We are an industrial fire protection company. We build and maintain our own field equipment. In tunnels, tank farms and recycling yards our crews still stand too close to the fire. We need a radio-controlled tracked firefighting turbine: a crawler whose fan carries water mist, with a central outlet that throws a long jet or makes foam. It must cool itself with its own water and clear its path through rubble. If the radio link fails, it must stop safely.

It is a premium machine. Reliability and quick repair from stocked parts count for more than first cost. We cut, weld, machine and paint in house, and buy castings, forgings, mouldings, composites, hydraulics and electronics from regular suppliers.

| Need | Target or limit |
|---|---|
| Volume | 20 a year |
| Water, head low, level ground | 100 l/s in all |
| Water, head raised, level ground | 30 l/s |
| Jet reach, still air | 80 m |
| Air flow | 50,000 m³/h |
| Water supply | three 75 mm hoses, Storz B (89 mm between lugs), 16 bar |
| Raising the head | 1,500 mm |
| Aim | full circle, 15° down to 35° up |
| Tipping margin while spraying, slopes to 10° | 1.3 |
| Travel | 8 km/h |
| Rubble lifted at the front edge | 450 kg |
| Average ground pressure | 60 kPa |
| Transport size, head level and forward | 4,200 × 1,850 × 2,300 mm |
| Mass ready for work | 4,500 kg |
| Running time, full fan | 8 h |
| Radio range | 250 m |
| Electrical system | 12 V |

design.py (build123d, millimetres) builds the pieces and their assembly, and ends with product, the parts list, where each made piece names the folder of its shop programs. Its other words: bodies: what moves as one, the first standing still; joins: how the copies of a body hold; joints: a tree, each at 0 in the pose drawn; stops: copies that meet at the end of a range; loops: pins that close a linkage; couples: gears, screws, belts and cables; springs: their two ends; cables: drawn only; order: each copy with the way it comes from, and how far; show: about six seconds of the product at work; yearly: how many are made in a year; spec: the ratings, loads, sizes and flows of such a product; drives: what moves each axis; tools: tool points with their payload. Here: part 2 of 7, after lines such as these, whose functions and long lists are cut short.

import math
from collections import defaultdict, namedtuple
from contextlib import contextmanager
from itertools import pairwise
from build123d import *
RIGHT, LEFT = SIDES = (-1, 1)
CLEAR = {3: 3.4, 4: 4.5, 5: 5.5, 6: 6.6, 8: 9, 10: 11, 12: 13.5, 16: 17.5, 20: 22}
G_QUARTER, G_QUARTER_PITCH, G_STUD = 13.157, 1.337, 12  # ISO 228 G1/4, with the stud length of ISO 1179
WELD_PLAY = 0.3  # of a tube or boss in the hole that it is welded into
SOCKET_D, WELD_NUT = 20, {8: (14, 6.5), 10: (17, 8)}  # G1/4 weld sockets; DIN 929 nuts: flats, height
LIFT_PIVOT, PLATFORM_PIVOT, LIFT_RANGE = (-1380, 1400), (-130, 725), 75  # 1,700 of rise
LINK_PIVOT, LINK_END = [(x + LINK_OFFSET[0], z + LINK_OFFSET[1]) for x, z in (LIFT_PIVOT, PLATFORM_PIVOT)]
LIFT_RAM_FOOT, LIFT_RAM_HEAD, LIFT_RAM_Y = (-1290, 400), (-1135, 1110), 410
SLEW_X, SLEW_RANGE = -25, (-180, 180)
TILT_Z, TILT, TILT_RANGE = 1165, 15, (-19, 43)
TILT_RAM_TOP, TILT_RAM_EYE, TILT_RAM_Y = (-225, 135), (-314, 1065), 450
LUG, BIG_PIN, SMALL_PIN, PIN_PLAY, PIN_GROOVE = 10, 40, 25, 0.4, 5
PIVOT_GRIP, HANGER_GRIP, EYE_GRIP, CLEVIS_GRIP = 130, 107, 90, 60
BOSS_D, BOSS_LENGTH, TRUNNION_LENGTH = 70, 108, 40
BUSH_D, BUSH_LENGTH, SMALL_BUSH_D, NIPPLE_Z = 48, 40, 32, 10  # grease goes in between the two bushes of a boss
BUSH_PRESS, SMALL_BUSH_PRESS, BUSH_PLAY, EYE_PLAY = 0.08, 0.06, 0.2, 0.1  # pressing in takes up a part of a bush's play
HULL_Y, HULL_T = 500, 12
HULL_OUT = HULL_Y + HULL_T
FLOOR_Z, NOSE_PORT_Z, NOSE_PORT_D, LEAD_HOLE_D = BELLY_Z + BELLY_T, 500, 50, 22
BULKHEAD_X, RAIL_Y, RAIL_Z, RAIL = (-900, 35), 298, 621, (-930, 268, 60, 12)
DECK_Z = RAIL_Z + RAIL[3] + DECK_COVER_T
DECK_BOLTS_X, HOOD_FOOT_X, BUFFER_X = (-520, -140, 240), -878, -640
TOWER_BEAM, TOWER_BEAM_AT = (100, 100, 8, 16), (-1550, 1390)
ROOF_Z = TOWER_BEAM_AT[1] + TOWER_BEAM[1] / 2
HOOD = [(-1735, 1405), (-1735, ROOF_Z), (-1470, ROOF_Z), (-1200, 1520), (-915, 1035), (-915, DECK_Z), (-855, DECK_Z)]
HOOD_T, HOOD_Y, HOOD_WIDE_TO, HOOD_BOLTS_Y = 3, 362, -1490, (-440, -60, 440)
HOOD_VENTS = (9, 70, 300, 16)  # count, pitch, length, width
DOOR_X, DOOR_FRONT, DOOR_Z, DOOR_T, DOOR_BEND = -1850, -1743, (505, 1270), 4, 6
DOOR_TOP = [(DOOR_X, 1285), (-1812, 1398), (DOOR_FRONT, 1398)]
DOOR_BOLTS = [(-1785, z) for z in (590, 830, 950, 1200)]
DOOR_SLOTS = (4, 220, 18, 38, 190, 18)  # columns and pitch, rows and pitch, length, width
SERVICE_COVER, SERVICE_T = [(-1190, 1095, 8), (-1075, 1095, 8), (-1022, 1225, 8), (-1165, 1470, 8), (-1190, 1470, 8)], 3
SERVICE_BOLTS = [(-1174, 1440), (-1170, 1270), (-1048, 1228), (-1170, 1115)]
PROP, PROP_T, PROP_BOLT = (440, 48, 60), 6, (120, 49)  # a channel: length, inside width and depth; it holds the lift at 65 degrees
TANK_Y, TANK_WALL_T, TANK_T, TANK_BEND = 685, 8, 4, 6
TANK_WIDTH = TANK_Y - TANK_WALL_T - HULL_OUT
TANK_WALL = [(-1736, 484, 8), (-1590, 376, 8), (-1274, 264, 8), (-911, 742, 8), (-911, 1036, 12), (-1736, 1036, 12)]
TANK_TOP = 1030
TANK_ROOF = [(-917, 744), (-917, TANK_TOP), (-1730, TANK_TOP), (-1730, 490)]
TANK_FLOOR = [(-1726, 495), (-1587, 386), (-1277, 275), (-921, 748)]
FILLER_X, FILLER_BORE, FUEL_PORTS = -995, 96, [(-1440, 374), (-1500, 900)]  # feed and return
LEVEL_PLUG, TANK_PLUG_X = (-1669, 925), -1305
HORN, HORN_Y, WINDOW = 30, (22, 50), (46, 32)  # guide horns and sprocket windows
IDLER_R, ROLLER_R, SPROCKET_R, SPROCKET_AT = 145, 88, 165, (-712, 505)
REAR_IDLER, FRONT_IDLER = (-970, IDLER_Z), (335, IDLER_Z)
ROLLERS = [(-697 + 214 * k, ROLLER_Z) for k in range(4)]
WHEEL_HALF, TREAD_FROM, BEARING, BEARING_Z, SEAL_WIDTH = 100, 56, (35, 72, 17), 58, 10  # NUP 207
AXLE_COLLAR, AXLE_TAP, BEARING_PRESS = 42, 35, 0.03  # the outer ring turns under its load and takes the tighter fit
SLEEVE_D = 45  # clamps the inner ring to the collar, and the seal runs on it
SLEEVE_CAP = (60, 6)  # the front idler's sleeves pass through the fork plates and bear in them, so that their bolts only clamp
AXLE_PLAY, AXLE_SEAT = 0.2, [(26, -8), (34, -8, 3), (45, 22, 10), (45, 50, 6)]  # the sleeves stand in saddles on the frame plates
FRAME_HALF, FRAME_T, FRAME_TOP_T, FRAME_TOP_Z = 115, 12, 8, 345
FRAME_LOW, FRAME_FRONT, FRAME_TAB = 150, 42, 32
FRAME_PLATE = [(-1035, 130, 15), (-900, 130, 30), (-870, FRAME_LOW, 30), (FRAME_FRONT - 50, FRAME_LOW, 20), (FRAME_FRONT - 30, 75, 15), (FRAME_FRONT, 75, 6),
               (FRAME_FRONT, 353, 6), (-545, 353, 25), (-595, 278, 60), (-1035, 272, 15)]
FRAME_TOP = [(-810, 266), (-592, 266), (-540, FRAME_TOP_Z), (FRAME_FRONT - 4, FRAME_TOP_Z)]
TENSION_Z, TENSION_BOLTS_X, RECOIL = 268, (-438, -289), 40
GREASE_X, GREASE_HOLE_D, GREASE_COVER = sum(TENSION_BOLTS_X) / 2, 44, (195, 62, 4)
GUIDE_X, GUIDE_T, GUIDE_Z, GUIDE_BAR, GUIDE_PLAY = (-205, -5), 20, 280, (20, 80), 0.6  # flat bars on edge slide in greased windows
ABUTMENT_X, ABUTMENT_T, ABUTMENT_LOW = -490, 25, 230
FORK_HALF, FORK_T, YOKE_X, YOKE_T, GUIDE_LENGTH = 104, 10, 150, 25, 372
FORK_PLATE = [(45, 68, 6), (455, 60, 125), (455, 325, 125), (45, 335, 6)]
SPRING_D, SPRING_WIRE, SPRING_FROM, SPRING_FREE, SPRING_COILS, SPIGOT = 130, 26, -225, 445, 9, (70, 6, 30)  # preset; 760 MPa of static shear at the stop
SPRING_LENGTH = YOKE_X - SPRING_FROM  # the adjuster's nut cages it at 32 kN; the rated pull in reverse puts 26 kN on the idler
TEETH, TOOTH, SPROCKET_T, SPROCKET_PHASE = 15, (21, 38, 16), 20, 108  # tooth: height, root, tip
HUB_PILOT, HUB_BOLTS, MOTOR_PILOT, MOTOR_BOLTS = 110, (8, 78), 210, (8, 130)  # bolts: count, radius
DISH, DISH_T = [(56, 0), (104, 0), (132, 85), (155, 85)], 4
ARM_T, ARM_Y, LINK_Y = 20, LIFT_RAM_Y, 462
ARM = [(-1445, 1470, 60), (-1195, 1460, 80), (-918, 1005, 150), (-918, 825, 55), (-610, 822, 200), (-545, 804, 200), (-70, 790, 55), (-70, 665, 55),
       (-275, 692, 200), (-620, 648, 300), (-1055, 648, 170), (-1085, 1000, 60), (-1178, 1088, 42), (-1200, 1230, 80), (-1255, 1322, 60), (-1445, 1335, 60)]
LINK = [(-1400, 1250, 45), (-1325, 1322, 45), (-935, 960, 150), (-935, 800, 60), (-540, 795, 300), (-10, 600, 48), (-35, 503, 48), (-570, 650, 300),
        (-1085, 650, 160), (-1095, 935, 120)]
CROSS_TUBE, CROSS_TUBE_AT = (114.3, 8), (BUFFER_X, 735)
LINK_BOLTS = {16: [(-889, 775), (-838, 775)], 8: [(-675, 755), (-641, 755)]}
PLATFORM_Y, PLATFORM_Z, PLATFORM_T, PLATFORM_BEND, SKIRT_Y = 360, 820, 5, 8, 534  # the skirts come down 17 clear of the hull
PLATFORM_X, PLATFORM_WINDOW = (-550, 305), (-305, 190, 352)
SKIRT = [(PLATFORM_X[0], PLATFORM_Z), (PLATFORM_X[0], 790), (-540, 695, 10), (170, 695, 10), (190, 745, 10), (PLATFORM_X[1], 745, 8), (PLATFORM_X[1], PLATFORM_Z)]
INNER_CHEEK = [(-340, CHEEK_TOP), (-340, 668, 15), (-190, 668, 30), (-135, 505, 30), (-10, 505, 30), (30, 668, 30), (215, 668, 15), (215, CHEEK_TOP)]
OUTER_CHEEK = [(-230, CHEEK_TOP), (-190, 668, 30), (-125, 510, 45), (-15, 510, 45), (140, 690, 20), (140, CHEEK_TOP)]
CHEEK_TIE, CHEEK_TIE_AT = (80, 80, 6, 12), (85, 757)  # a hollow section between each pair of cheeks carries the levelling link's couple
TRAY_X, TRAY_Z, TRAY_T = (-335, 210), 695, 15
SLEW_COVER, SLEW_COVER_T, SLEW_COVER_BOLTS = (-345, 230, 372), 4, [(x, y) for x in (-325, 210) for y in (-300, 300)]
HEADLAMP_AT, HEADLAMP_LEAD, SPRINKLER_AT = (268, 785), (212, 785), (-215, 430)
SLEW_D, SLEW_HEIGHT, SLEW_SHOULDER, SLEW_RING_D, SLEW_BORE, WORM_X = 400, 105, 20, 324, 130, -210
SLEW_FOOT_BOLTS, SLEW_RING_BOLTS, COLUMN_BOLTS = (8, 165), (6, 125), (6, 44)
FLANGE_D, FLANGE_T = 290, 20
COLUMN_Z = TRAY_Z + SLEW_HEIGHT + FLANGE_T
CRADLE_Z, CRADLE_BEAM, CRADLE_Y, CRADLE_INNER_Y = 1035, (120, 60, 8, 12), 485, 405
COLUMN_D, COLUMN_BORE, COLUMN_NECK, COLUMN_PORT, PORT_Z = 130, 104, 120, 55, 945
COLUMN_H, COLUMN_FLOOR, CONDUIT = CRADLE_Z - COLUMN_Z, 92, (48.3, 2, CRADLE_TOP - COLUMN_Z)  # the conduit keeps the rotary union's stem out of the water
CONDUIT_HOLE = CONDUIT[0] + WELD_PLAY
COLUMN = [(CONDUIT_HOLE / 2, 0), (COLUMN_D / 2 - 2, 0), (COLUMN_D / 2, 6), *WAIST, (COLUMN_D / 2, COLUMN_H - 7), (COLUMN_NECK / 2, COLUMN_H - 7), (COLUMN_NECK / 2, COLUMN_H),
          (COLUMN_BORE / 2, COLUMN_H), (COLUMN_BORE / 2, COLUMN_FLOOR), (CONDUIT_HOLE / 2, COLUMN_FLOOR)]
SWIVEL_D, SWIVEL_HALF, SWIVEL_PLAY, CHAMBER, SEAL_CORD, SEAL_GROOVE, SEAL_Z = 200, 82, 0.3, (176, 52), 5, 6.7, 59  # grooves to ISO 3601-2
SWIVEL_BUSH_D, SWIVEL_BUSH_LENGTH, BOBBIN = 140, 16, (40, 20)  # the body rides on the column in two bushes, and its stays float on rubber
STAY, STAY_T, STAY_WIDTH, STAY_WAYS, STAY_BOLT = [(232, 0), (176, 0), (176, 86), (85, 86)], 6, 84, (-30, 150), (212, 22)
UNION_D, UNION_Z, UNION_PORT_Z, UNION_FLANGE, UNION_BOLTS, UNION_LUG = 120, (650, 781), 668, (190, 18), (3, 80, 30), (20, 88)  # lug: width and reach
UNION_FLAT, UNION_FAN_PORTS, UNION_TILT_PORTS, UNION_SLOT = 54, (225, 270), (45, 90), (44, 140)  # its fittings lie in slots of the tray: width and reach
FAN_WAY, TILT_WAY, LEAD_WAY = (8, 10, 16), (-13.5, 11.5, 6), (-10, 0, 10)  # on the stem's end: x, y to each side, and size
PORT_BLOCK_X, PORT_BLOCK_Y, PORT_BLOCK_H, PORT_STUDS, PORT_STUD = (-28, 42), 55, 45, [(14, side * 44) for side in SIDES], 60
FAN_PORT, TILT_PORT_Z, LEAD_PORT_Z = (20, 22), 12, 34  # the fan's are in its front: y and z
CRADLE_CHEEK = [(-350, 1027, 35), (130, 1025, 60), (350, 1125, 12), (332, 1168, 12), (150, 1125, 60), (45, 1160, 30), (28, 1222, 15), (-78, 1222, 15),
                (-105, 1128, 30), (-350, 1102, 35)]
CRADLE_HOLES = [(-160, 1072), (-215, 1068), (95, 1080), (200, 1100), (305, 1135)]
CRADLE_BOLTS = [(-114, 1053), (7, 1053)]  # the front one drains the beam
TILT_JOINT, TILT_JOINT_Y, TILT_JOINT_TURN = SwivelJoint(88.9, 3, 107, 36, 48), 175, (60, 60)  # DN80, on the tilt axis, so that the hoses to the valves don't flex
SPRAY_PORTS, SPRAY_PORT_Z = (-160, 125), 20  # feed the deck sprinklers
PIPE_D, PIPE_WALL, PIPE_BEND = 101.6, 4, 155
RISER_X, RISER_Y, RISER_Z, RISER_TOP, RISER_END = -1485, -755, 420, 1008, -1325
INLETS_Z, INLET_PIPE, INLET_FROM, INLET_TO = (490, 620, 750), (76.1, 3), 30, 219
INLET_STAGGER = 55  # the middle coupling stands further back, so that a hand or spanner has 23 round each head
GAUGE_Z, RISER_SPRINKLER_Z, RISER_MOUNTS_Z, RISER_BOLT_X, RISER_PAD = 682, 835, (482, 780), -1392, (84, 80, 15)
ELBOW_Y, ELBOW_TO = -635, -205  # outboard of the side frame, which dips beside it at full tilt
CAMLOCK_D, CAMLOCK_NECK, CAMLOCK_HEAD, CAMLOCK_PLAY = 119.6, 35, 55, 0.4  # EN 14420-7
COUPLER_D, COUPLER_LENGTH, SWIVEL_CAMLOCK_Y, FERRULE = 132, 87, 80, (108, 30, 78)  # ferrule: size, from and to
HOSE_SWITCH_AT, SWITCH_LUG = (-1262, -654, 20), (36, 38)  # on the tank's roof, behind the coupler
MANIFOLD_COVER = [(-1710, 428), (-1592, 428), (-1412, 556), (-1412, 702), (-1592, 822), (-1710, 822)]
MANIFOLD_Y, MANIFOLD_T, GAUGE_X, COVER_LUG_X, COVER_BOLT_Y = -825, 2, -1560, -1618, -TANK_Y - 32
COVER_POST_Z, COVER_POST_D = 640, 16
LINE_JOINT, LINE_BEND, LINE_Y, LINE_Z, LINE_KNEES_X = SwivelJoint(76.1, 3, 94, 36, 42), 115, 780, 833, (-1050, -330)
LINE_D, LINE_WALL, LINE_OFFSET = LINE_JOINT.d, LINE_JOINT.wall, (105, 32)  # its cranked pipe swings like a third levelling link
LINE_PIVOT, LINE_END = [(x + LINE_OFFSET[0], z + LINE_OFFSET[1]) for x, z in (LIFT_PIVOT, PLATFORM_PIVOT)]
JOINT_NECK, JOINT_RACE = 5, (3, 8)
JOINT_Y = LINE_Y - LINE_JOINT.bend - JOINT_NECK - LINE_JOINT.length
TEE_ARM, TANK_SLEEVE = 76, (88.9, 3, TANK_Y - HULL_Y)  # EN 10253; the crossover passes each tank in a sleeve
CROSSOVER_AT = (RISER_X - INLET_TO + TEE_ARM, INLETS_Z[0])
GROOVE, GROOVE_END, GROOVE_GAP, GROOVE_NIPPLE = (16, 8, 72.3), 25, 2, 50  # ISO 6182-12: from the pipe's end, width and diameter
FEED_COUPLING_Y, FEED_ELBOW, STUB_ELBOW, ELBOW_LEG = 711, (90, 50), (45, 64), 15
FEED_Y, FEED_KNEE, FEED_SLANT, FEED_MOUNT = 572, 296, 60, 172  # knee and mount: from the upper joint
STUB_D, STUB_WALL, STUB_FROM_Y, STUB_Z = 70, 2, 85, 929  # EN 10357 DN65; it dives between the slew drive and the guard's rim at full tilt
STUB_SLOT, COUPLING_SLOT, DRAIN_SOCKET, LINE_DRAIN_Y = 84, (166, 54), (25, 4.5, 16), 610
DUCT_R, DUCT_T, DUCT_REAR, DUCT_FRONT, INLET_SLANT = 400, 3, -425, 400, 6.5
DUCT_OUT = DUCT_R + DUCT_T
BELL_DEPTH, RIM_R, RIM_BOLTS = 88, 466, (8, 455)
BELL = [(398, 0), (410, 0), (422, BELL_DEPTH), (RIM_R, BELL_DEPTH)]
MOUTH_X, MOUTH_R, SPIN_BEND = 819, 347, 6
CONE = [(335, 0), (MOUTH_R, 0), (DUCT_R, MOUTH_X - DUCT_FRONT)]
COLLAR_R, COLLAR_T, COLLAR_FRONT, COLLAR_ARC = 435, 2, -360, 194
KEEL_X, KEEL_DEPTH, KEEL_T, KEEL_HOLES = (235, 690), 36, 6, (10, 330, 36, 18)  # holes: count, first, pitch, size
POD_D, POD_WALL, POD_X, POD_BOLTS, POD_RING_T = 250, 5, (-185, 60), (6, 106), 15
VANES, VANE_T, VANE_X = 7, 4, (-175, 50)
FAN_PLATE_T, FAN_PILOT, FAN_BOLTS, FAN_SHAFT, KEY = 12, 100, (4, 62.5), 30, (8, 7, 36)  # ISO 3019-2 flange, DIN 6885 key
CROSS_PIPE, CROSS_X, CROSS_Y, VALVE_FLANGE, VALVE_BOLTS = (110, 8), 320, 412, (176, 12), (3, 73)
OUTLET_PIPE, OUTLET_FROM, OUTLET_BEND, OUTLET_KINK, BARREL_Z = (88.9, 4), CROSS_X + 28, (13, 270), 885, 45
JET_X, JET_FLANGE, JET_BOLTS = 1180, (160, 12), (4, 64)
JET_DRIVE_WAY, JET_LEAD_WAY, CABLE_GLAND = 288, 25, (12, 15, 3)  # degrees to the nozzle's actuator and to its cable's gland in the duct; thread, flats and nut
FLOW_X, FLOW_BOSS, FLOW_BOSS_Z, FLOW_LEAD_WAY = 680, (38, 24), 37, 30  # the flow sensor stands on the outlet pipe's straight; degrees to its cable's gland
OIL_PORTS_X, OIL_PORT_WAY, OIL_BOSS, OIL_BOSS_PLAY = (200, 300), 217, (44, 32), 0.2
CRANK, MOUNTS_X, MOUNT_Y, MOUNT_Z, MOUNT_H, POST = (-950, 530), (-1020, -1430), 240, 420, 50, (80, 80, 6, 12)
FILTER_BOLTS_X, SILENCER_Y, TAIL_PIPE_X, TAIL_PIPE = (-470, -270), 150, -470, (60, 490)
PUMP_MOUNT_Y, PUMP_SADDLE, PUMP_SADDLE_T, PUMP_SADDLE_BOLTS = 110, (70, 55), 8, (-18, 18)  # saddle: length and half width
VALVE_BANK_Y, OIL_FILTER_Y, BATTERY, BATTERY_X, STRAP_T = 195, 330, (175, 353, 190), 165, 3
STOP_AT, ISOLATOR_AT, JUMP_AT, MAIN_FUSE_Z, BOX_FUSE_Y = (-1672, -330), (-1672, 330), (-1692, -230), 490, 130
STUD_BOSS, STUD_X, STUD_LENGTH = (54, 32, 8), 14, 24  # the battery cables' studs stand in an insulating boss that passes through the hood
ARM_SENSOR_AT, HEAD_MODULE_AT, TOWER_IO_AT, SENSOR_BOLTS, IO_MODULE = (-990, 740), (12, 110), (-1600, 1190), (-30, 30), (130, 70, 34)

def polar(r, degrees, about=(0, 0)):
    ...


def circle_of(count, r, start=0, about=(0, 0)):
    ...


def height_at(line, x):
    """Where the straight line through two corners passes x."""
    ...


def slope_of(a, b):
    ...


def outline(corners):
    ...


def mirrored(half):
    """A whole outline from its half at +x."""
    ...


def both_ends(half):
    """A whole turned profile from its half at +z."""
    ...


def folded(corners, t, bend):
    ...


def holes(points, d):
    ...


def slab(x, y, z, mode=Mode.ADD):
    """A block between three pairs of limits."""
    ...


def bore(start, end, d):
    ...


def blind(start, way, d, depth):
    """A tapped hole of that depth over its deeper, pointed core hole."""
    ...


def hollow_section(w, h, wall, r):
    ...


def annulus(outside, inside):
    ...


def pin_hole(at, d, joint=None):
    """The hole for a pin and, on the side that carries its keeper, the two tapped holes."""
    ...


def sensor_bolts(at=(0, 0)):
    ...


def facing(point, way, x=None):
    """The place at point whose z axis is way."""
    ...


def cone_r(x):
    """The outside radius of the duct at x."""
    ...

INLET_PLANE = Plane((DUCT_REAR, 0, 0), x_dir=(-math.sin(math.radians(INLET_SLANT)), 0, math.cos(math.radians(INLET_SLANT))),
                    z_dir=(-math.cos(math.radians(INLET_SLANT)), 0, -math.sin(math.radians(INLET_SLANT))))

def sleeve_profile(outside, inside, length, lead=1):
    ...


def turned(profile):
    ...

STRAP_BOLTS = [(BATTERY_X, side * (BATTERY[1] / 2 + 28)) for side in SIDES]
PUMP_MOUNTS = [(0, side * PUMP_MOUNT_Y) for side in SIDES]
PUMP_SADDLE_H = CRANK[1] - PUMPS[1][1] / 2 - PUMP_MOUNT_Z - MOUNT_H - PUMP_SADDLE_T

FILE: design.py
def make_pump_saddle():
    (length, half), foot = PUMP_SADDLE, PUMP_MOUNT_Y + 35
    with BuildPart() as part:
        with BuildSketch(Plane.YZ):
            add(folded([(-foot, 0), (-half, 0), (-half, PUMP_SADDLE_H), (half, PUMP_SADDLE_H), (half, 0), (foot, 0)], PUMP_SADDLE_T, 9))
        extrude(amount=length / 2, both=True)
        for _, y in PUMP_MOUNTS:
            bore((0, y, 0), (0, y, PUMP_SADDLE_T), CLEAR[12])
        for x in PUMP_SADDLE_BOLTS:
            bore((x, 0, PUMP_SADDLE_H), (x, 0, PUMP_SADDLE_H + PUMP_SADDLE_T), CLEAR[10])
    return part.part


def make_lift_prop():
    """For work under the raised platform it is laid over a lift rod, between gland and clevis, and its cross bolt keeps it there."""
    (length, width, depth), (x, z), t = PROP, PROP_BOLT, PROP_T
    half = width / 2 + t
    with BuildPart() as part:
        with BuildSketch(Plane.YZ):
            add(outline(mirrored([(half, 0), (half, depth), (half - t, depth), (half - t, t)])))
        extrude(amount=length / 2, both=True)
        bore((x, -half, z), (x, 0, z), CLEAR[8])
        bore((x, half, z), (x, 0, z), 8)
        for x in RISER_PAD_BOLTS:
            bore((x, 0, 0), (x, 0, t), CLEAR[10])
    return part.part


SWITCH_BOLTS = (-24, 24)
TAIL_PIPE_AT = (CRANK[0] + TAIL_PIPE_X + 70, SILENCER_Y)


def make_hood():
    count, pitch, length, width = HOOD_VENTS
    (x0, z0), (x1, z1) = HOOD[3:5]
    slope = Plane(((x0 + x1) / 2, 0, (z0 + z1) / 2), x_dir=(0, 1, 0), z_dir=(z0 - z1, 0, x1 - x0))
    with BuildPart() as part:
        with BuildSketch(Plane.XZ):
            add(folded(HOOD, HOOD_T, HOOD_T + 1))
        extrude(amount=HULL_Y - 3, both=True)
        for side in SIDES:  # the arms swing in these slots
            slab((HOOD_WIDE_TO, 0), (side * HOOD_Y, side * HULL_Y), (0, 2000), Mode.SUBTRACT)
            bore((HOOD_FOOT_X, side * RAIL_Y, DECK_Z), (HOOD_FOOT_X, side * RAIL_Y, DECK_Z + HOOD_T), CLEAR[8])
        with BuildSketch(slope), GridLocations(pitch, 1, count, 1):
            SlotOverall(length, width, rotation=90)
        extrude(amount=HOOD_T, mode=Mode.SUBTRACT)
        with BuildSketch(Plane.XY.offset(ROOF_Z)):
            with Locations(*[(TOWER_BEAM_AT[0], y) for y in HOOD_BOLTS_Y]):
                Circle(CLEAR[8] / 2)
            with Locations(STOP_AT):
                Circle(12)
            with Locations(ISOLATOR_AT, JUMP_AT):
                RectangleRounded(STUD_BOSS[0] + 1, STUD_BOSS[1] + 1, 6)
            with Locations(STOP_AT, ISOLATOR_AT, JUMP_AT), Locations(*[(0, y) for y in SWITCH_BOLTS]):
                Circle(CLEAR[5] / 2)
        extrude(amount=HOOD_T, mode=Mode.SUBTRACT)
        rise = Vector(HOOD[2][1] - HOOD[3][1], 0, HOOD[3][0] - HOOD[2][0]).normalized()
        outlet = Vector(*TAIL_PIPE_AT, height_at(HOOD[2:4], TAIL_PIPE_AT[0]))
        bore(outlet - rise, outlet + rise * (HOOD_T + 1), 90)
    return part.part


def make_rear_door():
    columns, across, rows, up, length, width = DOOR_SLOTS
    y, (low, high), inset = HULL_OUT + DOOR_T, DOOR_Z, DOOR_T + DOOR_BEND + 2
    with BuildPart() as part:
        with BuildSketch(Plane.XY.offset(low)):
            add(folded([(DOOR_FRONT, y), (DOOR_X, y), (DOOR_X, -y), (DOOR_FRONT, -y)], DOOR_T, DOOR_BEND))
        extrude(amount=high - low)
        with BuildSketch(Plane.XZ):
            add(folded([(DOOR_X, high)] + DOOR_TOP, -DOOR_T, DOOR_BEND))
        extrude(amount=y - inset, both=True)
        with BuildSketch(Plane.XZ.offset(HULL_OUT), Plane.XZ.offset(-y)):
            add(outline([(DOOR_FRONT, high), (*DOOR_TOP[2], 4), (*DOOR_TOP[1], 8), (DOOR_X + inset, 1320), (DOOR_X + inset, high)]))
        extrude(amount=DOOR_T)
        with BuildSketch(Plane.YZ.offset(DOOR_X)), Locations((0, (low + high) / 2)), GridLocations(across, up, columns, rows):
            SlotOverall(length, width)
        extrude(amount=DOOR_T, mode=Mode.SUBTRACT)
        for x, z in DOOR_BOLTS:
            bore((x, -y, z), (x, y, z), CLEAR[10])
    return part.part


def make_service_cover():
    with BuildPart() as part:
        with BuildSketch(Plane.XZ):
            add(outline(SERVICE_COVER))
            holes(SERVICE_BOLTS, CLEAR[8])
        extrude(amount=SERVICE_T / 2, both=True)
    return part.part


def make_tank_wall():
    with BuildPart() as part:
        with BuildSketch(Plane.XZ):
            add(outline(TANK_WALL))
            holes([LEVEL_PLUG], 16)
            holes([CROSSOVER_AT], TANK_SLEEVE[0] + WELD_PLAY)
        extrude(amount=TANK_WALL_T / 2, both=True)
    return part.part


def make_tank_roof():
    with BuildPart() as part:
        with BuildSketch(Plane.XZ):
            add(folded(TANK_ROOF, TANK_T, TANK_BEND))
        extrude(amount=TANK_WIDTH / 2, both=True)
        bore((FILLER_X, 0, TANK_TOP), (FILLER_X, 0, TANK_TOP - TANK_T), FILLER_BORE)
    return part.part


TANK_PLUG = facing((TANK_PLUG_X, 0, height_at(TANK_FLOOR[1:3], TANK_PLUG_X)), (TANK_FLOOR[2][1] - TANK_FLOOR[1][1], 0, TANK_FLOOR[1][0] - TANK_FLOOR[2][0]))


def make_tank_floor():
    with BuildPart() as part:
        with BuildSketch(Plane.XZ):
            add(folded(TANK_FLOOR, TANK_T, TANK_BEND))
        extrude(amount=TANK_WIDTH / 2, both=True)
        bore(TANK_PLUG.position, (TANK_PLUG * Pos(0, 0, -TANK_T)).position, CLEAR[10])
    return part.part


def make_tank_sleeve():
    return tube(*TANK_SLEEVE)


def make_battery_tray():
    with BuildPart() as part:
        with BuildSketch():
            RectangleRounded(BATTERY[0] + 40, 2 * STRAP_BOLTS[1][1] + 36, 10)
            Rectangle(BATTERY[0] + 0.6, BATTERY[1] + 0.6, mode=Mode.SUBTRACT)
            holes([(0, y) for _, y in STRAP_BOLTS], 8)
        extrude(amount=LUG)
    return part.part


def make_battery_strap():
    half, top, foot = BATTERY[1] / 2 + 1, BATTERY[2] - LUG, STRAP_BOLTS[1][1]
    with BuildPart() as part:
        with BuildSketch(Plane.YZ):
            add(folded([(-foot - 15, 0), (-half - 3, 0), (-half - 3, top), (half + 3, top), (half + 3, 0), (foot + 15, 0)], STRAP_T, STRAP_T))
        extrude(amount=20, both=True)
        for _, y in STRAP_BOLTS:
            bore((0, y, 0), (0, y, STRAP_T), CLEAR[8])
    return part.part


# ======== Undercarriage ========

def make_inner_frame_plate():
    with BuildPart() as part:
        with BuildSketch(Plane.XZ):
            add(outline(FRAME_PLATE))
            with Locations(*ROLLERS):
                Circle(FRAME_TAB)
            holes([*ROLLERS, REAR_IDLER], CLEAR[16])
        extrude(amount=FRAME_T / 2, both=True)
    return part.part


def make_outer_frame_plate():
    with BuildPart() as part:
        add(make_inner_frame_plate())
        with BuildSketch(Plane.XZ):
            with Locations(*[(x, TENSION_Z) for x in TENSION_BOLTS_X]):
                Circle(CLEAR[16] / 2)
            with Locations((GREASE_X, TENSION_Z)):
                Circle(GREASE_HOLE_D / 2)
        extrude(amount=FRAME_T, both=True, mode=Mode.SUBTRACT)
    return part.part


def make_grease_cover():
    with BuildPart() as part:
        with BuildSketch():
            RectangleRounded(*GREASE_COVER[:2], 15)
            holes([(x - GREASE_X, 0) for x in TENSION_BOLTS_X], CLEAR[16])
        extrude(amount=GREASE_COVER[2])
    return part.part


def make_frame_top():
    with BuildPart() as part:
        with BuildSketch(Plane.XZ):
            add(folded(FRAME_TOP, -FRAME_TOP_T, 18))
        extrude(amount=FRAME_HALF, both=True)
    return part.part


FRAME_INSIDE_Z, GUIDE_Y = FRAME_TOP_Z - FRAME_TOP_T, FORK_HALF - GUIDE_BAR[0] / 2


def make_guide_plate():
    inner, low, top = SPRING_D / 2 + 4, -GUIDE_BAR[1] / 2 - GUIDE_T, FRAME_INSIDE_Z - GUIDE_Z
    with BuildPart() as part:
        with BuildSketch(Plane.YZ):
            add(outline([(inner, low, 8), (FRAME_HALF, low), (FRAME_HALF, top), (inner, top)]))
            with Locations((GUIDE_Y, 0)):
                Rectangle(*(size + GUIDE_PLAY for size in GUIDE_BAR), mode=Mode.SUBTRACT)
        extrude(amount=GUIDE_T / 2, both=True)
    return part.part


def make_axle_seat():
    """Open downward, with a flared mouth: a wheel is lifted into it and then stands in line with its bolts."""
    r = SLEEVE_D / 2 + AXLE_PLAY
    with BuildPart() as part:
        with BuildSketch(Plane.XZ):
            add(outline(mirrored([(r, 0), *AXLE_SEAT])))
            holes([(0, 0)], 2 * r)
        extrude(amount=FRAME_T / 2, both=True)
    return part.part


def make_abutment():
    with BuildPart() as part:
        with BuildSketch(Plane.YZ):
            add(outline(mirrored([(FRAME_HALF, ABUTMENT_LOW), (FRAME_HALF, FRAME_INSIDE_Z)])))
        extrude(amount=ABUTMENT_T / 2, both=True)
    return part.part


def make_fork_plate():
    with BuildPart() as part:
        with BuildSketch(Plane.XZ):
            add(outline(FORK_PLATE))
            holes([FRONT_IDLER], SLEEVE_D + 2 * AXLE_PLAY)
        extrude(amount=FORK_T / 2, both=True)
    return part.part


def make_fork_yoke():
    with BuildPart() as part:
        with BuildSketch(Plane.YZ):
            add(outline(mirrored([(FORK_HALF, -158), (FORK_HALF, SPRING_D / 2)])))
            holes([(0, 0)], CLEAR[20])
        extrude(amount=YOKE_T)
    return part.part


def make_guide_rod():
    with BuildPart() as part:
        with BuildSketch():
            Rectangle(*GUIDE_BAR)
        extrude(amount=GUIDE_LENGTH)
    return part.part


def make_spring_spigot():
    return tube(*SPIGOT)


def make_recoil_spring():
    with BuildPart() as part:
        with BuildSketch():
            annulus(SPRING_D, SPRING_D - 2 * SPRING_WIRE)
        extrude(amount=SPRING_LENGTH)
    return part.part


def wheel_profile(r):
    """Two treads that straddle the track's horns, and a bearing seat at each end."""
    seat, dish, waist = (BEARING[1] - BEARING_PRESS) / 2, WHEEL_HALF - 12, min(r - HORN - 6, 66)
    half = [(waist, TREAD_FROM, 5), (r, TREAD_FROM), (r, WHEEL_HALF - 3), (r - 3, WHEEL_HALF), (r - 16, WHEEL_HALF), (r - 28, dish), (seat + 1, dish),
            (seat, dish - 1), (seat, BEARING_Z), (seat - 5, BEARING_Z)]
    return both_ends(half)


def axle_profile(half_length):
    r = (BEARING[0] + BEARING_PRESS / 2) / 2
    half = [(AXLE_COLLAR / 2, BEARING_Z), (r, BEARING_Z), (r, half_length - 2), (r - 1, half_length), (0, half_length)]
    return both_ends(half)


ROLLER, IDLER, WHEEL_AXLE, IDLER_AXLE = wheel_profile(ROLLER_R), wheel_profile(IDLER_R), *(axle_profile(half - 2 * AXLE_PLAY) for half in (FRAME_HALF, FORK_HALF))


def capped_sleeve(seat, deep, lead=0.8):
    """From the bearing's inner ring to the cap, which lies on the fork plate at seat."""
    a, b, cap, top = (BEARING[0] + 0.1) / 2, SLEEVE_D / 2, SLEEVE_CAP[0] / 2, seat + SLEEVE_CAP[1]
    return [(a + lead, 0), (b - lead, 0), (b, lead), (b, seat), (cap - lead, seat), (cap, seat + lead), (cap, top - lead), (cap - lead, top), (0, top), (0, deep), (a, deep), (a, lead)]


SLEEVE_FROM = BEARING_Z + BEARING[2]
WHEEL_SLEEVE = sleeve_profile(SLEEVE_D, BEARING[0] + 0.1, FRAME_HALF - AXLE_PLAY - SLEEVE_FROM, 0.8)
IDLER_SLEEVE = capped_sleeve(FORK_HALF + FORK_T - SLEEVE_FROM, FORK_HALF + 1 - SLEEVE_FROM)


def make_wheel_sleeve():
    return turned(WHEEL_SLEEVE)


def make_idler_sleeve():
    with BuildPart() as part:
        add(turned(IDLER_SLEEVE))
        bore((0, 0, 0), (0, 0, FORK_HALF), CLEAR[16])
    return part.part


def make_roller():
    return turned(ROLLER)


def make_idler():
    return turned(IDLER)


def make_wheel_axle(profile=WHEEL_AXLE):
    end = max(z for _, z in profile)
    with BuildPart() as part:
        with BuildSketch(Plane.XZ):
            add(outline(profile))
        revolve(axis=Axis.Z)
        for side in SIDES:
            blind((0, 0, side * end), (0, 0, -side), 16, AXLE_TAP)
    return part.part


def make_idler_axle():
    return make_wheel_axle(IDLER_AXLE)


def make_sprocket():
    height, root, tip = TOOTH
    with BuildPart() as part:
        with BuildSketch(Plane.XZ):
            Circle(SPROCKET_R)
            with PolarLocations(SPROCKET_R, TEETH, SPROCKET_PHASE):
                add(outline([(-4, -root / 2), (height, -tip / 2, 5), (height, tip / 2, 5), (-4, root / 2)]))
            holes([(0, 0)], HUB_PILOT + 0.4)
            holes(circle_of(*HUB_BOLTS), CLEAR[16])
        extrude(amount=SPROCKET_T / 2, both=True)
    return part.part


def make_sprocket_dish():
    with BuildPart() as part:
        with BuildSketch(Plane.XZ):
            add(folded(DISH, -DISH_T, 2 * DISH_T))
        revolve(axis=Axis.Z)
        for x, y in circle_of(*HUB_BOLTS):
            bore((x, y, 0), (x, y, -DISH_T), CLEAR[16])
    return part.part

# ======== Lift and platform ========

def make_lift_arm():
    with BuildPart() as part:
        with BuildSketch(Plane.XZ):
            add(outline(ARM))
            holes([LIFT_PIVOT, PLATFORM_PIVOT], BOSS_D + WELD_PLAY)
            holes([LIFT_RAM_HEAD], SMALL_BUSH_D)
            holes(sensor_bolts(ARM_SENSOR_AT), 6)
        extrude(amount=ARM_T / 2, both=True)
    return part.part


def make_levelling_link():
    with BuildPart() as part:
        with BuildSketch(Plane.XZ):
            add(outline(LINK))
            holes([LINK_PIVOT, LINK_END], BOSS_D + WELD_PLAY)
            for d, points in LINK_BOLTS.items():
                holes(points, d)
        extrude(amount=ARM_T / 2, both=True)
    return part.part


CROSS_TUBE_HALF = ARM_Y - ARM_T / 2


def make_cross_tube():
    with BuildPart() as part:
        with BuildSketch(Plane.XZ):
            annulus(CROSS_TUBE[0], CROSS_TUBE[0] - 2 * CROSS_TUBE[1])
        extrude(amount=CROSS_TUBE_HALF, both=True)
    return part.part


def make_platform_deck():
    y = SKIRT_Y
    rear, front, half = PLATFORM_WINDOW
    with BuildPart() as part:
        with BuildSketch(Plane.YZ.offset(PLATFORM_X[0])):
            add(folded([(y, 600), (y, PLATFORM_Z), (-y, PLATFORM_Z), (-y, 600)], PLATFORM_T, PLATFORM_BEND))
        extrude(amount=PLATFORM_X[1] - PLATFORM_X[0])
        with BuildSketch(Plane.XZ):
            add(outline(SKIRT))
            holes([HEADLAMP_AT], CLEAR[10])
            holes([HEADLAMP_LEAD], LEAD_HOLE_D)
        extrude(amount=y, both=True, mode=Mode.INTERSECT)
        with BuildSketch(Plane.XY.offset(PLATFORM_Z)):
            with Locations(((rear + front) / 2, 0)):
                RectangleRounded(front - rear, 2 * half, 15)
            with Locations(*SLEW_COVER_BOLTS):
                Circle(CLEAR[8] / 2)
            with Locations(*[(SPRINKLER_AT[0], side * SPRINKLER_AT[1]) for side in SIDES]):
                Circle(CLEAR[10] / 2)
        extrude(amount=-PLATFORM_T, mode=Mode.SUBTRACT)
        bore((LINE_END[0], y, LINE_END[1]), (LINE_END[0], y - PLATFORM_T, LINE_END[1]), LINE_D + WELD_PLAY)
    return part.part


def make_inner_platform_cheek():
    with BuildPart() as part:
        with BuildSketch(Plane.XZ):
            add(outline(INNER_CHEEK))
            pin_hole(PLATFORM_PIVOT, BIG_PIN, "platform")
            pin_hole(LINK_END, BIG_PIN, "link end")
            holes([LINE_END], LINE_D + WELD_PLAY)
        extrude(amount=LUG / 2, both=True)
    return part.part


def make_outer_platform_cheek():
    with BuildPart() as part:
        with BuildSketch(Plane.XZ):
            add(outline(OUTER_CHEEK))
            pin_hole(PLATFORM_PIVOT, BIG_PIN)
            pin_hole(LINK_END, BIG_PIN)
            holes([LINE_END], LINE_D + 4)
        extrude(amount=LUG / 2, both=True)
    return part.part


CHEEK_TIE_HALF = PIVOT_GRIP / 2 - LUG


def make_cheek_tie():
    with BuildPart() as part:
        with BuildSketch(Plane.XZ):
            hollow_section(*CHEEK_TIE)
        extrude(amount=CHEEK_TIE_HALF, both=True)
    return part.part


HEAD_VALVE_AT, HEAD_VALVE_BOLTS = (105, 275), [(-62, 0), (62, 0)]
PLATFORM_IO_AT, TRAY_OPENING, TRAY_LEAD, TRAY_LEAD_D = (105, -290), ((-130, 280), (170, 100)), (150, 165), 66


def make_platform_tray():
    with BuildPart() as part:
        with BuildSketch():
            add(outline([(x, side * PLATFORM_Y) for x, side in zip(TRAY_X + TRAY_X[::-1], (-1, -1, 1, 1))]))
            holes([(SLEW_X, 0)], SLEW_BORE)
            with Locations((SLEW_X, 0)):  # the rotary union's lug has play in this notch
                Rectangle(UNION_LUG[1] + 4, UNION_LUG[0] + 4, align=(Align.MIN, Align.CENTER), mode=Mode.SUBTRACT)
            for way in UNION_FAN_PORTS + UNION_TILT_PORTS:
                with Locations(polar(UNION_SLOT[1] / 2, way, (SLEW_X, 0))):
                    RectangleRounded(*UNION_SLOT[::-1], 10, rotation=way, mode=Mode.SUBTRACT)
            holes([(TRAY_LEAD[0], side * TRAY_LEAD[1]) for side in SIDES], TRAY_LEAD_D)
            holes(circle_of(*SLEW_FOOT_BOLTS, 22.5, (SLEW_X, 0)), CLEAR[16])
            holes([(HEAD_VALVE_AT[0] + x, HEAD_VALVE_AT[1] + y) for x, y in HEAD_VALVE_BOLTS], 8)
            holes(sensor_bolts(PLATFORM_IO_AT), 6)
            (x, y), size = TRAY_OPENING
            with Locations((x, y), (x, -y)):
                RectangleRounded(*size, 30, mode=Mode.SUBTRACT)
        extrude(amount=-TRAY_T)
    return part.part


STAY_BOLTS = [polar(side * STAY_BOLT[1], way + 90, polar(STAY_BOLT[0], way, (SLEW_X, 0))) for way in STAY_WAYS for side in SIDES]


def make_slew_cover():
    rear, front, half = SLEW_COVER
    with BuildPart() as part:
        with BuildSketch():
            with Locations(((rear + front) / 2, 0)):
                RectangleRounded(front - rear, 2 * half, 12)
            holes([(SLEW_X, 0)], FLANGE_D + 12)
            with Locations((LINE_END[0], STUB_COUPLING_Y)):
                Rectangle(STUB_SLOT, STUB_COUPLING_Y, align=(Align.CENTER, Align.MAX), mode=Mode.SUBTRACT)
                RectangleRounded(*COUPLING_SLOT, 6, mode=Mode.SUBTRACT)
            holes(SLEW_COVER_BOLTS + STAY_BOLTS, CLEAR[8])
        extrude(amount=SLEW_COVER_T)
    return part.part


# ======== Swivel and cradle ========

def make_column_flange():
    with BuildPart() as part:
        with BuildSketch():
            annulus(FLANGE_D, CONDUIT[0] + 4)
            holes(circle_of(*UNION_BOLTS), 10)
            holes(circle_of(*SLEW_RING_BOLTS) + circle_of(*COLUMN_BOLTS), CLEAR[16])
        extrude(amount=-FLANGE_T)
    return part.part


COLUMN_TAP, COLUMN_PORTS = 30, (4, 45)


def make_column():
    with BuildPart() as part:
        with BuildSketch(Plane.XZ):
            add(outline(COLUMN))
        revolve(axis=Axis.Z)
        for x, y in circle_of(COLUMN_PORTS[0], COLUMN_D, COLUMN_PORTS[1]):
            bore((0, 0, PORT_Z - COLUMN_Z), (x, y, PORT_Z - COLUMN_Z), COLUMN_PORT)
        for x, y in circle_of(*COLUMN_BOLTS):
            blind((x, y, 0), (0, 0, 1), 16, COLUMN_TAP)
    return part.part


def make_conduit():
    return tube(*CONDUIT)


def swivel_profile():
    """A water chamber between two O-ring grooves, and a seat for a bush at each end."""
    r, groove, seat = COLUMN_D / 2 + SWIVEL_PLAY, COLUMN_D / 2 + 0.85 * SEAL_CORD, SWIVEL_BUSH_D / 2
    bottom, top, shoulder = SEAL_Z - SEAL_GROOVE / 2, SEAL_Z + SEAL_GROOVE / 2, SWIVEL_HALF - SWIVEL_BUSH_LENGTH
    half = [(SWIVEL_D / 2, SWIVEL_HALF - 2), (SWIVEL_D / 2 - 2, SWIVEL_HALF), (seat + 1, SWIVEL_HALF), (seat, SWIVEL_HALF - 1), (seat, shoulder), (r, shoulder),
            (r, top), (groove, top), (groove, bottom), (r, bottom), (r, CHAMBER[1]), (CHAMBER[0] / 2, CHAMBER[1])]
    return both_ends(half)


SWIVEL, SWIVEL_PORT = swivel_profile(), PIPE_D + WELD_PLAY
STUB_WAY, STUB_PORT_DEPTH = Vector(0, *polar(1, -STUB_ELBOW[0])), 54  # the port reaches down to the chamber's floor, and so drains it
STUB_PORT = Vector(0, SWIVEL_D / 2, STUB_Z - PORT_Z) + STUB_WAY * STUB_D
SWIVEL_BUSH = sleeve_profile(SWIVEL_BUSH_D + BUSH_PRESS, COLUMN_D + BUSH_PLAY, SWIVEL_BUSH_LENGTH, 0.8)


def make_swivel_body():
    with BuildPart() as part:
        with BuildSketch(Plane.XZ):
            add(outline(SWIVEL))
        revolve(axis=Axis.Z)
        bore((0, 0, 0), (0, -SWIVEL_D, 0), SWIVEL_PORT)
        bore(STUB_PORT, STUB_PORT - STUB_WAY * (STUB_D + STUB_PORT_DEPTH), STUB_D + WELD_PLAY)
        for way in SPRAY_PORTS:
            bore((0, 0, SPRAY_PORT_Z), (*polar(SWIVEL_D, way), SPRAY_PORT_Z), G_QUARTER)
    return part.part


def make_swivel_bush():
    return turned(SWIVEL_BUSH)


def make_swivel_stay():
    with BuildPart() as part:
        with BuildSketch(Plane.XZ):
            add(folded(STAY, -STAY_T, 9))
        extrude(amount=STAY_WIDTH / 2, both=True)
        bore((0, 0, 0), (0, 0, 200), SWIVEL_D)
        for side in SIDES:
            bore((STAY_BOLT[0], side * STAY_BOLT[1], 0), (STAY_BOLT[0], side * STAY_BOLT[1], STAY_T), CLEAR[8])
    return part.part


def bent_path(moves):
    """The centre line of a pipe or wire in the XY plane, from the origin along +x. A move is a length, or (degrees to the left, radius)."""
    at, heading, edges = (0, 0), 0, []
    for move in moves:
        if isinstance(move, tuple):
            angle, r = move
            across = heading + math.copysign(90, angle)
            middle, end = (polar(-r, across + angle * share, polar(r, across, at)) for share in (0.5, 1))
            edges.append(Edge.make_three_point_arc(at, middle, end))
            heading += angle
        else:
            end = polar(move, heading, at)
            edges.append(Edge.make_line(at, end))
        at = end
    return Wire(edges)


def bent(moves, d, wall=0):
    with BuildPart() as part:
        with BuildSketch(Plane.YZ):
            annulus(d, d - 2 * wall) if wall else Circle(d / 2)
        sweep(path=bent_path(moves))
    return part.part


ELBOW_FROM = SWIVEL_CAMLOCK_Y + CAMLOCK_NECK + COUPLER_LENGTH
ELBOW = [-ELBOW_Y - ELBOW_FROM - PIPE_BEND, (90, PIPE_BEND), SLEW_X - ELBOW_TO - PIPE_BEND]


def make_swivel_elbow():
    return bent(ELBOW, PIPE_D, PIPE_WALL)


def make_cradle_beam():
    _, high, wall, corner = CRADLE_BEAM
    with BuildPart() as part:
        with BuildSketch(Plane.XZ):
            hollow_section(*CRADLE_BEAM)
        extrude(amount=CRADLE_Y, both=True)
        bore((0, 0, -high / 2), (0, 0, corner - high / 2), COLUMN_BORE)
        for y, d in ((0, CONDUIT_HOLE), *((side * TILT_JOINT_Y, TILT_JOINT.d - 2 * TILT_JOINT.wall) for side in SIDES)):
            bore((0, y, high / 2), (0, y, high / 2 - wall), d)
    return part.part


CRADLE_BEAM_AT = (SLEW_X, CRADLE_Z + CRADLE_BEAM[1] / 2)


def make_outer_cradle_cheek(inner=False):
    with BuildPart() as part:
        with BuildSketch(Plane.XZ):
            add(outline(CRADLE_CHEEK))
            pin_hole((SLEW_X, TILT_Z), BIG_PIN, inner and "tilt")
            pin_hole(TILT_RAM_EYE, SMALL_PIN, inner and "tilt eye")
            holes(CRADLE_HOLES, 22)
            if inner:
                with Locations(CRADLE_BEAM_AT):
                    RectangleRounded(CRADLE_BEAM[0] + WELD_PLAY, CRADLE_BEAM[1] + WELD_PLAY, CRADLE_BEAM[3], mode=Mode.SUBTRACT)
            else:
                holes(CRADLE_BOLTS, 10)
        extrude(amount=LUG / 2, both=True)
    return part.part


def make_inner_cradle_cheek():
    return make_outer_cradle_cheek(inner=True)


Drilling = namedtuple("Drilling", "mouth way d depth thread pitch tapped", defaults=(0, 0, 0))
BLOCK_DRILLINGS = [Drilling((*LEAD_WAY[:2], 0), (0, 0, 1), LEAD_WAY[2], LEAD_PORT_Z - 2),
                   Drilling((LEAD_WAY[0], PORT_BLOCK_Y, LEAD_PORT_Z), (0, -1, 0), 12, PORT_BLOCK_Y + 6),
                   Drilling((LEAD_WAY[0], PORT_BLOCK_Y, LEAD_PORT_Z), (0, -1, 0), 14.5, 18, 16, 1.5, 13)]
for side in SIDES:
    BLOCK_DRILLINGS += [Drilling((x, side * y, 0), (0, 0, 1), d, z + 2) for (x, y, d), z in ((FAN_WAY, FAN_PORT[1]), (TILT_WAY, TILT_PORT_Z))]
    BLOCK_DRILLINGS += [Drilling((PORT_BLOCK_X[1], side * FAN_PORT[0], FAN_PORT[1]), (-1, 0, 0), 22.5, PORT_BLOCK_X[1] - FAN_WAY[0] + 4, 24, 1.5, 17),
                        Drilling((TILT_WAY[0], side * PORT_BLOCK_Y, TILT_PORT_Z), (0, -side, 0), 5, PORT_BLOCK_Y - TILT_WAY[1]),
                        Drilling((TILT_WAY[0], side * PORT_BLOCK_Y, TILT_PORT_Z), (0, -side, 0), 11.8, 19, G_QUARTER, G_QUARTER_PITCH, 15)]


def make_port_block():
    """The spigots of the rotary union's stem plug into its underside, and it spreads their ways to ports that have room for fittings."""
    with BuildPart() as part:
        slab(PORT_BLOCK_X, (-PORT_BLOCK_Y, PORT_BLOCK_Y), (0, PORT_BLOCK_H))
        for mouth, way, d, depth, thread, _, tapped in BLOCK_DRILLINGS:
            entry = [(thread / 2, 0), (thread / 2, tapped), (d / 2, tapped)] if thread else [(d / 2, 0)]
            with Locations(facing(mouth, way)):
                add(turned([(0, 0), *entry, (d / 2, depth), (0, depth + 0.3 * d)]), mode=Mode.SUBTRACT)
        for at in PORT_STUDS:
            bore((*at, 0), (*at, PORT_BLOCK_H), CLEAR[10])
    return part.part


def tube(d, wall, length):
    with BuildPart() as part:
        with BuildSketch():
            annulus(d, d - 2 * wall)
        extrude(amount=length)
    return part.part


def make_pipe_socket():
    return tube(SOCKET_D, (SOCKET_D - G_QUARTER) / 2, G_STUD)


# ======== Manifold ========

# The riser's own x runs up the pipe, its y forward and its z to the left.
RISER_LENGTH, RISER_BEND = RISER_TOP - RISER_Z - PIPE_BEND, [(90, PIPE_BEND), RISER_END - RISER_X - PIPE_BEND]
GAUGE_WAY = Vector(0, -0.8, -0.6)
SOCKET_HOLE, SOCKET_R = SOCKET_D + WELD_PLAY, PIPE_D / 2 + 6  # a socket's face stands so far from the riser's middle
RISER_HOLES = [*[(z - RISER_Z, Vector(0, -1, 0), INLET_PIPE[0] + WELD_PLAY) for z in INLETS_Z],
               (GAUGE_Z - RISER_Z, GAUGE_WAY, SOCKET_HOLE), (RISER_SPRINKLER_Z - RISER_Z, Vector(0, 1, 0), SOCKET_HOLE)]
SHORT_INLET_STUB, LONG_INLET_STUB, INLET_STUB = [(*INLET_PIPE, INLET_TO - INLET_FROM + more) for more in (-2 * TEE_ARM, INLET_STAGGER, 0)]


def make_riser():
    with BuildPart() as part:
        with BuildSketch(Plane.YZ):
            annulus(PIPE_D, PIPE_D - 2 * PIPE_WALL)
        extrude(amount=RISER_LENGTH)
        for x, way, d in RISER_HOLES:
            bore((x, 0, 0), Vector(x, 0, 0) + way * PIPE_D, d)
    return part.part


def make_riser_bend():
    return bent(RISER_BEND, PIPE_D, PIPE_WALL)


def make_inlet_stub():
    return tube(*INLET_STUB)


def make_short_inlet_stub():
    return tube(*SHORT_INLET_STUB)


def make_long_inlet_stub():
    return tube(*LONG_INLET_STUB)


def make_riser_cap():
    with BuildPart() as part:
        with BuildSketch():
            annulus(PIPE_D, 16)
        extrude(amount=-RISER_CAP_T)
    return part.part


RISER_PAD_BOLTS, RISER_CAP_T, RISER_ANGLE, RISER_HEEL = (-22, 22), 16, (80, 12), RISER_X + PIPE_D / 2 - RISER_BOLT_X


def make_riser_pad():
    with BuildPart() as part:
        with BuildSketch():
            RectangleRounded(*RISER_PAD[:2], 5)
            holes([(0, y) for y in RISER_PAD_BOLTS], 10)
        extrude(amount=RISER_PAD[2])
    return part.part


def make_riser_bracket():
    """Steel angle that bears the drag of three charged hoses."""
    leg, t = RISER_ANGLE
    with BuildPart() as part:
        with BuildSketch(Plane.XZ), Locations((RISER_HEEL, 0)):
            add(outline([(0, 0), (leg, 0), (leg, t), (t, t), (t, leg), (0, leg)]))
        extrude(amount=RISER_PAD[1] / 2, both=True)
        for y in RISER_PAD_BOLTS:
            bore((0, y, 0), (0, y, t), CLEAR[10])
    return part.part


MANIFOLD_LOW, MANIFOLD_HIGH = MANIFOLD_COVER[0][1], MANIFOLD_COVER[-1][1]


def make_manifold_cover():
    rear, fold_end, zone = MANIFOLD_COVER[0][0], MANIFOLD_COVER[1][0], 3 * MANIFOLD_T
    inner, ((tip, low), (_, high)) = -TANK_Y - 8, MANIFOLD_COVER[2:4]
    with BuildPart() as part:
        with BuildSketch(Plane.YZ.offset(rear)):
            add(folded([(inner, MANIFOLD_HIGH), (MANIFOLD_Y, MANIFOLD_HIGH), (MANIFOLD_Y, MANIFOLD_LOW), (inner, MANIFOLD_LOW)], MANIFOLD_T, MANIFOLD_T + 1))
        extrude(amount=fold_end - rear)
        with BuildSketch(Plane.XZ.offset(-MANIFOLD_Y)):
            add(outline([(fold_end, MANIFOLD_LOW + zone), (tip - 3 * zone, low), (tip - 3 * zone, high), (fold_end, MANIFOLD_HIGH - zone)]))
        extrude(amount=-MANIFOLD_T)
        with BuildSketch(Plane.XY.offset(low)):
            add(folded([(tip - 3 * zone, MANIFOLD_Y), (tip, MANIFOLD_Y), (tip, RISER_Y + 15)], MANIFOLD_T, MANIFOLD_T + 1))
        extrude(amount=high - low)
        bore((tip, RISER_Y, COVER_POST_Z), (tip - MANIFOLD_T, RISER_Y, COVER_POST_Z), CLEAR[8])
        bore((GAUGE_X, MANIFOLD_Y, GAUGE_Z), (GAUGE_X, MANIFOLD_Y + MANIFOLD_T, GAUGE_Z), 88)
        bore((COVER_LUG_X, COVER_BOLT_Y, MANIFOLD_LOW), (COVER_LUG_X, COVER_BOLT_Y, MANIFOLD_HIGH), CLEAR[8])
    return part.part


def make_cover_lug():
    with BuildPart() as part:
        with BuildSketch():
            add(outline(mirrored([(20, -TANK_Y - COVER_BOLT_Y), (20, -16, 8)])))
            holes([(0, 0)], 8)
        extrude(amount=LUG / 2, both=True)
    return part.part


COVER_POST = (COVER_POST_D, (COVER_POST_D - 8) / 2, MANIFOLD_COVER[2][0] - MANIFOLD_T - RISER_X - PIPE_D / 2)


def make_cover_post():
    return tube(*COVER_POST)


def make_switch_lug():
    with BuildPart() as part:
        with BuildSketch(Plane.XZ):
            add(outline(mirrored([(SWITCH_LUG[0] / 2, 0), (SWITCH_LUG[0] / 2, SWITCH_LUG[1], 8)])))
            holes([(0, HOSE_SWITCH_AT[2])], 12)
        extrude(amount=LUG / 2, both=True)
    return part.part


# ======== Lift line ========

def moves_through(corners, r, trims):
    """The moves of a pipe that is bent at its corners, and ends so much short of the first and the last."""
    runs = [(math.dist(a, b), slope_of(a, b)) for a, b in pairwise(corners)]
    turns = [b - a for (_, a), (_, b) in pairwise(runs)]
    cuts = [trims[0], *(r * math.tan(math.radians(abs(turn) / 2)) for turn in turns), trims[1]]
    lengths = [length - before - after for (length, _), (before, after) in zip(runs, pairwise(cuts))]
    return [move for length, turn in zip(lengths, turns) for move in (length, (turn, r))] + lengths[-1:]


LINE_CORNERS, JOINT_LEG = [LINE_PIVOT, *((x, LINE_Z) for x in LINE_KNEES_X), LINE_END], LINE_JOINT.bend + JOINT_NECK
LIFT_PIPE = moves_through(LINE_CORNERS, LINE_BEND, (JOINT_LEG, JOINT_LEG))
FEED_WAY, FEED_OUT_Y = slope_of(LINE_PIVOT, CROSSOVER_AT), FEED_COUPLING_Y + GROOVE_GAP / 2 + GROOVE_END + FEED_ELBOW[1]
FEED_CORNERS = [(JOINT_Y, 0), (FEED_Y, 0), (FEED_Y, FEED_KNEE), (FEED_OUT_Y, FEED_KNEE + (FEED_OUT_Y - FEED_Y) / math.tan(math.radians(FEED_SLANT))),
                (FEED_OUT_Y, math.dist(LINE_PIVOT, CROSSOVER_AT))]  # y, and the way down from the upper joint
FEED_PIPE = moves_through([(-y, along) for y, along in FEED_CORNERS], LINE_BEND, (0, FEED_ELBOW[1] + ELBOW_LEG))
CROSSOVER = (LINE_D, LINE_WALL, FEED_COUPLING_Y - GROOVE_GAP / 2 - GROOVE_NIPPLE - RISER_Y - TEE_ARM)
STUB_TO_CORNER, STUB_TANGENT = (LINE_END[1] - STUB_Z) / STUB_WAY.Z, STUB_ELBOW[1] * math.tan(math.radians(STUB_ELBOW[0] / 2))
STUB_COUPLING_Y = SWIVEL_D / 2 + STUB_TO_CORNER * STUB_WAY.Y + STUB_TANGENT + GROOVE_END + GROOVE_GAP / 2
STUB_INSIDE = (SWIVEL_D / 2 - STUB_FROM_Y) / STUB_WAY.Y
SWIVEL_STUB = (STUB_D, STUB_WALL, STUB_INSIDE + STUB_TO_CORNER - STUB_TANGENT - 3, STUB_ELBOW[0])  # its square end stands in the elbow's leg
PLATFORM_PIPE = (LINE_D, LINE_WALL, JOINT_Y - STUB_COUPLING_Y - GROOVE_GAP / 2 - GROOVE_NIPPLE)
DRAIN_HOLE = DRAIN_SOCKET[0] + WELD_PLAY


def make_feed_pipe():
    return bent(FEED_PIPE, LINE_D, LINE_WALL)


def make_lift_pipe():
    return bent(LIFT_PIPE, LINE_D, LINE_WALL)


def make_crossover():
    return tube(*CROSSOVER)


def make_platform_pipe():
    """From the lower joint inward, with the lift line's drain on its underside."""
    with BuildPart() as part:
        add(tube(*PLATFORM_PIPE))
        bore((0, 0, JOINT_Y - LINE_DRAIN_Y), (LINE_D, 0, JOINT_Y - LINE_DRAIN_Y), DRAIN_HOLE)
    return part.part


def make_drain_socket():
    return tube(*DRAIN_SOCKET)


def mitred_tube(d, wall, length, mitre):
    """From its square end; the mitre leaves it longest toward -x."""
    with BuildPart() as part:
        add(tube(d, wall, length + d))
        split(bisect_by=Plane.XY.offset(length).rotated((0, mitre, 0)), keep=Keep.BOTTOM)
    return part.part


def make_swivel_stub():
    return mitred_tube(*SWIVEL_STUB)


# ======== Duct ========

OIL_PORTS = [(x, *polar(DUCT_R + DUCT_T / 2, OIL_PORT_WAY)) for x in OIL_PORTS_X]
DUCT_LEADS = [(CROSS_X, *polar(DUCT_R, way)) for way in (JET_LEAD_WAY, FLOW_LEAD_WAY)]
SEAM = 0.1  # degrees of root gap in rolled shells


def shell(r, t, start, end, arc):
    """Rolled sheet about the x axis; a closed one has its seam at the bottom."""
    with BuildPart() as part:
        with BuildSketch(Plane.XZ.rotated((-arc / 2, 0, 0))), Locations(((start + end) / 2, r + t / 2)):
            Rectangle(end - start, t)
        revolve(axis=Axis.X, revolution_arc=arc)
    return part.part


def make_duct_casing():
    with BuildPart() as part:
        add(shell(DUCT_R, DUCT_T, DUCT_REAR - 60, DUCT_FRONT, 360 - SEAM))
        split(bisect_by=INLET_PLANE, keep=Keep.BOTTOM)
        bore((CROSS_X, -CROSS_Y, 0), (CROSS_X, CROSS_Y, 0), CROSS_PIPE[0] + WELD_PLAY)
        for x, y, z in OIL_PORTS:
            bore((x, 0, 0), (x, 2 * y, 2 * z), OIL_BOSS[0] + OIL_BOSS_PLAY)
        for x, y, z in DUCT_LEADS:
            bore((x, 0, 0), (x, 2 * y, 2 * z), CABLE_GLAND[0] + 0.5)
    return part.part


def make_inlet_bell():
    with BuildPart() as part:
        with BuildSketch(Plane.XZ):
            add(folded(BELL, -DUCT_T, SPIN_BEND))
        revolve(axis=Axis.Z)
        for x, y in circle_of(*RIM_BOLTS, 22.5):
            bore((x, y, BELL_DEPTH), (x, y, BELL_DEPTH - DUCT_T), CLEAR[6])
    return part.part


def make_outlet_cone():
    with BuildPart() as part:
        with BuildSketch(Plane.XZ):
            add(folded(CONE, -DUCT_T, SPIN_BEND))
        revolve(axis=Axis.Z)
    return part.part


def make_cowl_collar():
    with BuildPart() as part:
        add(shell(COLLAR_R, COLLAR_T, DUCT_REAR - 160, COLLAR_FRONT, COLLAR_ARC))
        split(bisect_by=INLET_PLANE.offset(BELL_DEPTH - 0.1), keep=Keep.BOTTOM)
    return part.part


def make_keel():
    (start, end), (count, first, pitch, d) = KEEL_X, KEEL_HOLES
    skin = [(x, -cone_r(x)) for x in (start, DUCT_FRONT, end)]
    edge = [(end, skin[2][1] - KEEL_DEPTH, 5), (DUCT_FRONT, skin[1][1] - KEEL_DEPTH, 50), (first - 22, -DUCT_OUT - KEEL_DEPTH, 6), (first - 35, -470, 10), (start + 10, -470, 10)]
    with BuildPart() as part:
        with BuildSketch(Plane.XZ):
            add(outline(skin + edge))
            holes([(x, -cone_r(x) - KEEL_DEPTH / 2) for x in range(first, first + count * pitch, pitch)], d)
        extrude(amount=KEEL_T / 2, both=True)
    return part.part


POD_TUBE = (POD_D, POD_WALL, POD_X[1] - POD_X[0])


def make_motor_pod():
    return tube(*POD_TUBE)


def make_pod_ring():
    with BuildPart() as part:
        with BuildSketch():
            annulus(POD_D, 176)
            holes(circle_of(*POD_BOLTS), 10)
        extrude(amount=POD_RING_T)
    return part.part


def make_fan_motor_plate():
    with BuildPart() as part:
        with BuildSketch():
            annulus(POD_D, FAN_PILOT + 0.4)
            holes(circle_of(*POD_BOLTS), CLEAR[10])
            holes(circle_of(*FAN_BOLTS, 45), CLEAR[10])
        extrude(amount=FAN_PLATE_T)
    return part.part


def make_vane():
    rear, front = VANE_X
    with BuildPart() as part:
        with BuildSketch(Plane.XZ):
            add(outline([(rear, POD_D / 2), (front, POD_D / 2), (front + 50, DUCT_R - 0.1), (rear + 30, DUCT_R - 0.1)]))
        extrude(amount=VANE_T / 2, both=True)
    return part.part


def make_cross_pipe():
    d, wall = CROSS_PIPE
    with BuildPart() as part:
        with BuildSketch(Plane.XZ):
            annulus(d, d - 2 * wall)
        extrude(amount=CROSS_Y, both=True)
        bore((0, 0, 0), (d, 0, 0), OUTLET_PIPE[0] + WELD_PLAY)
    return part.part


def make_valve_flange():
    with BuildPart() as part:
        with BuildSketch(Plane.XZ):
            annulus(VALVE_FLANGE[0], CROSS_PIPE[0] - 2 * CROSS_PIPE[1])
            holes(circle_of(*VALVE_BOLTS, 45), 10)
        extrude(amount=VALVE_FLANGE[1] / 2, both=True)
    return part.part

def outlet_moves():
    angle, r = OUTLET_BEND
    sine, cosine = math.sin(math.radians(angle)), math.cos(math.radians(angle))
    between = (BARREL_Z - 2 * r * (1 - cosine)) / sine
    return [OUTLET_KINK - OUTLET_FROM, (angle, r), between, (-angle, r), JET_X - JET_FLANGE[1] - OUTLET_KINK - 2 * r * sine - between * cosine]


OUTLET = outlet_moves()


OUTLET_COPE, FLOW_PORT = (CROSS_X - OUTLET_FROM, CROSS_PIPE[0] - 2 * CROSS_PIPE[1]), (FLOW_X - OUTLET_FROM, FLOW_BOSS[0] + WELD_PLAY)
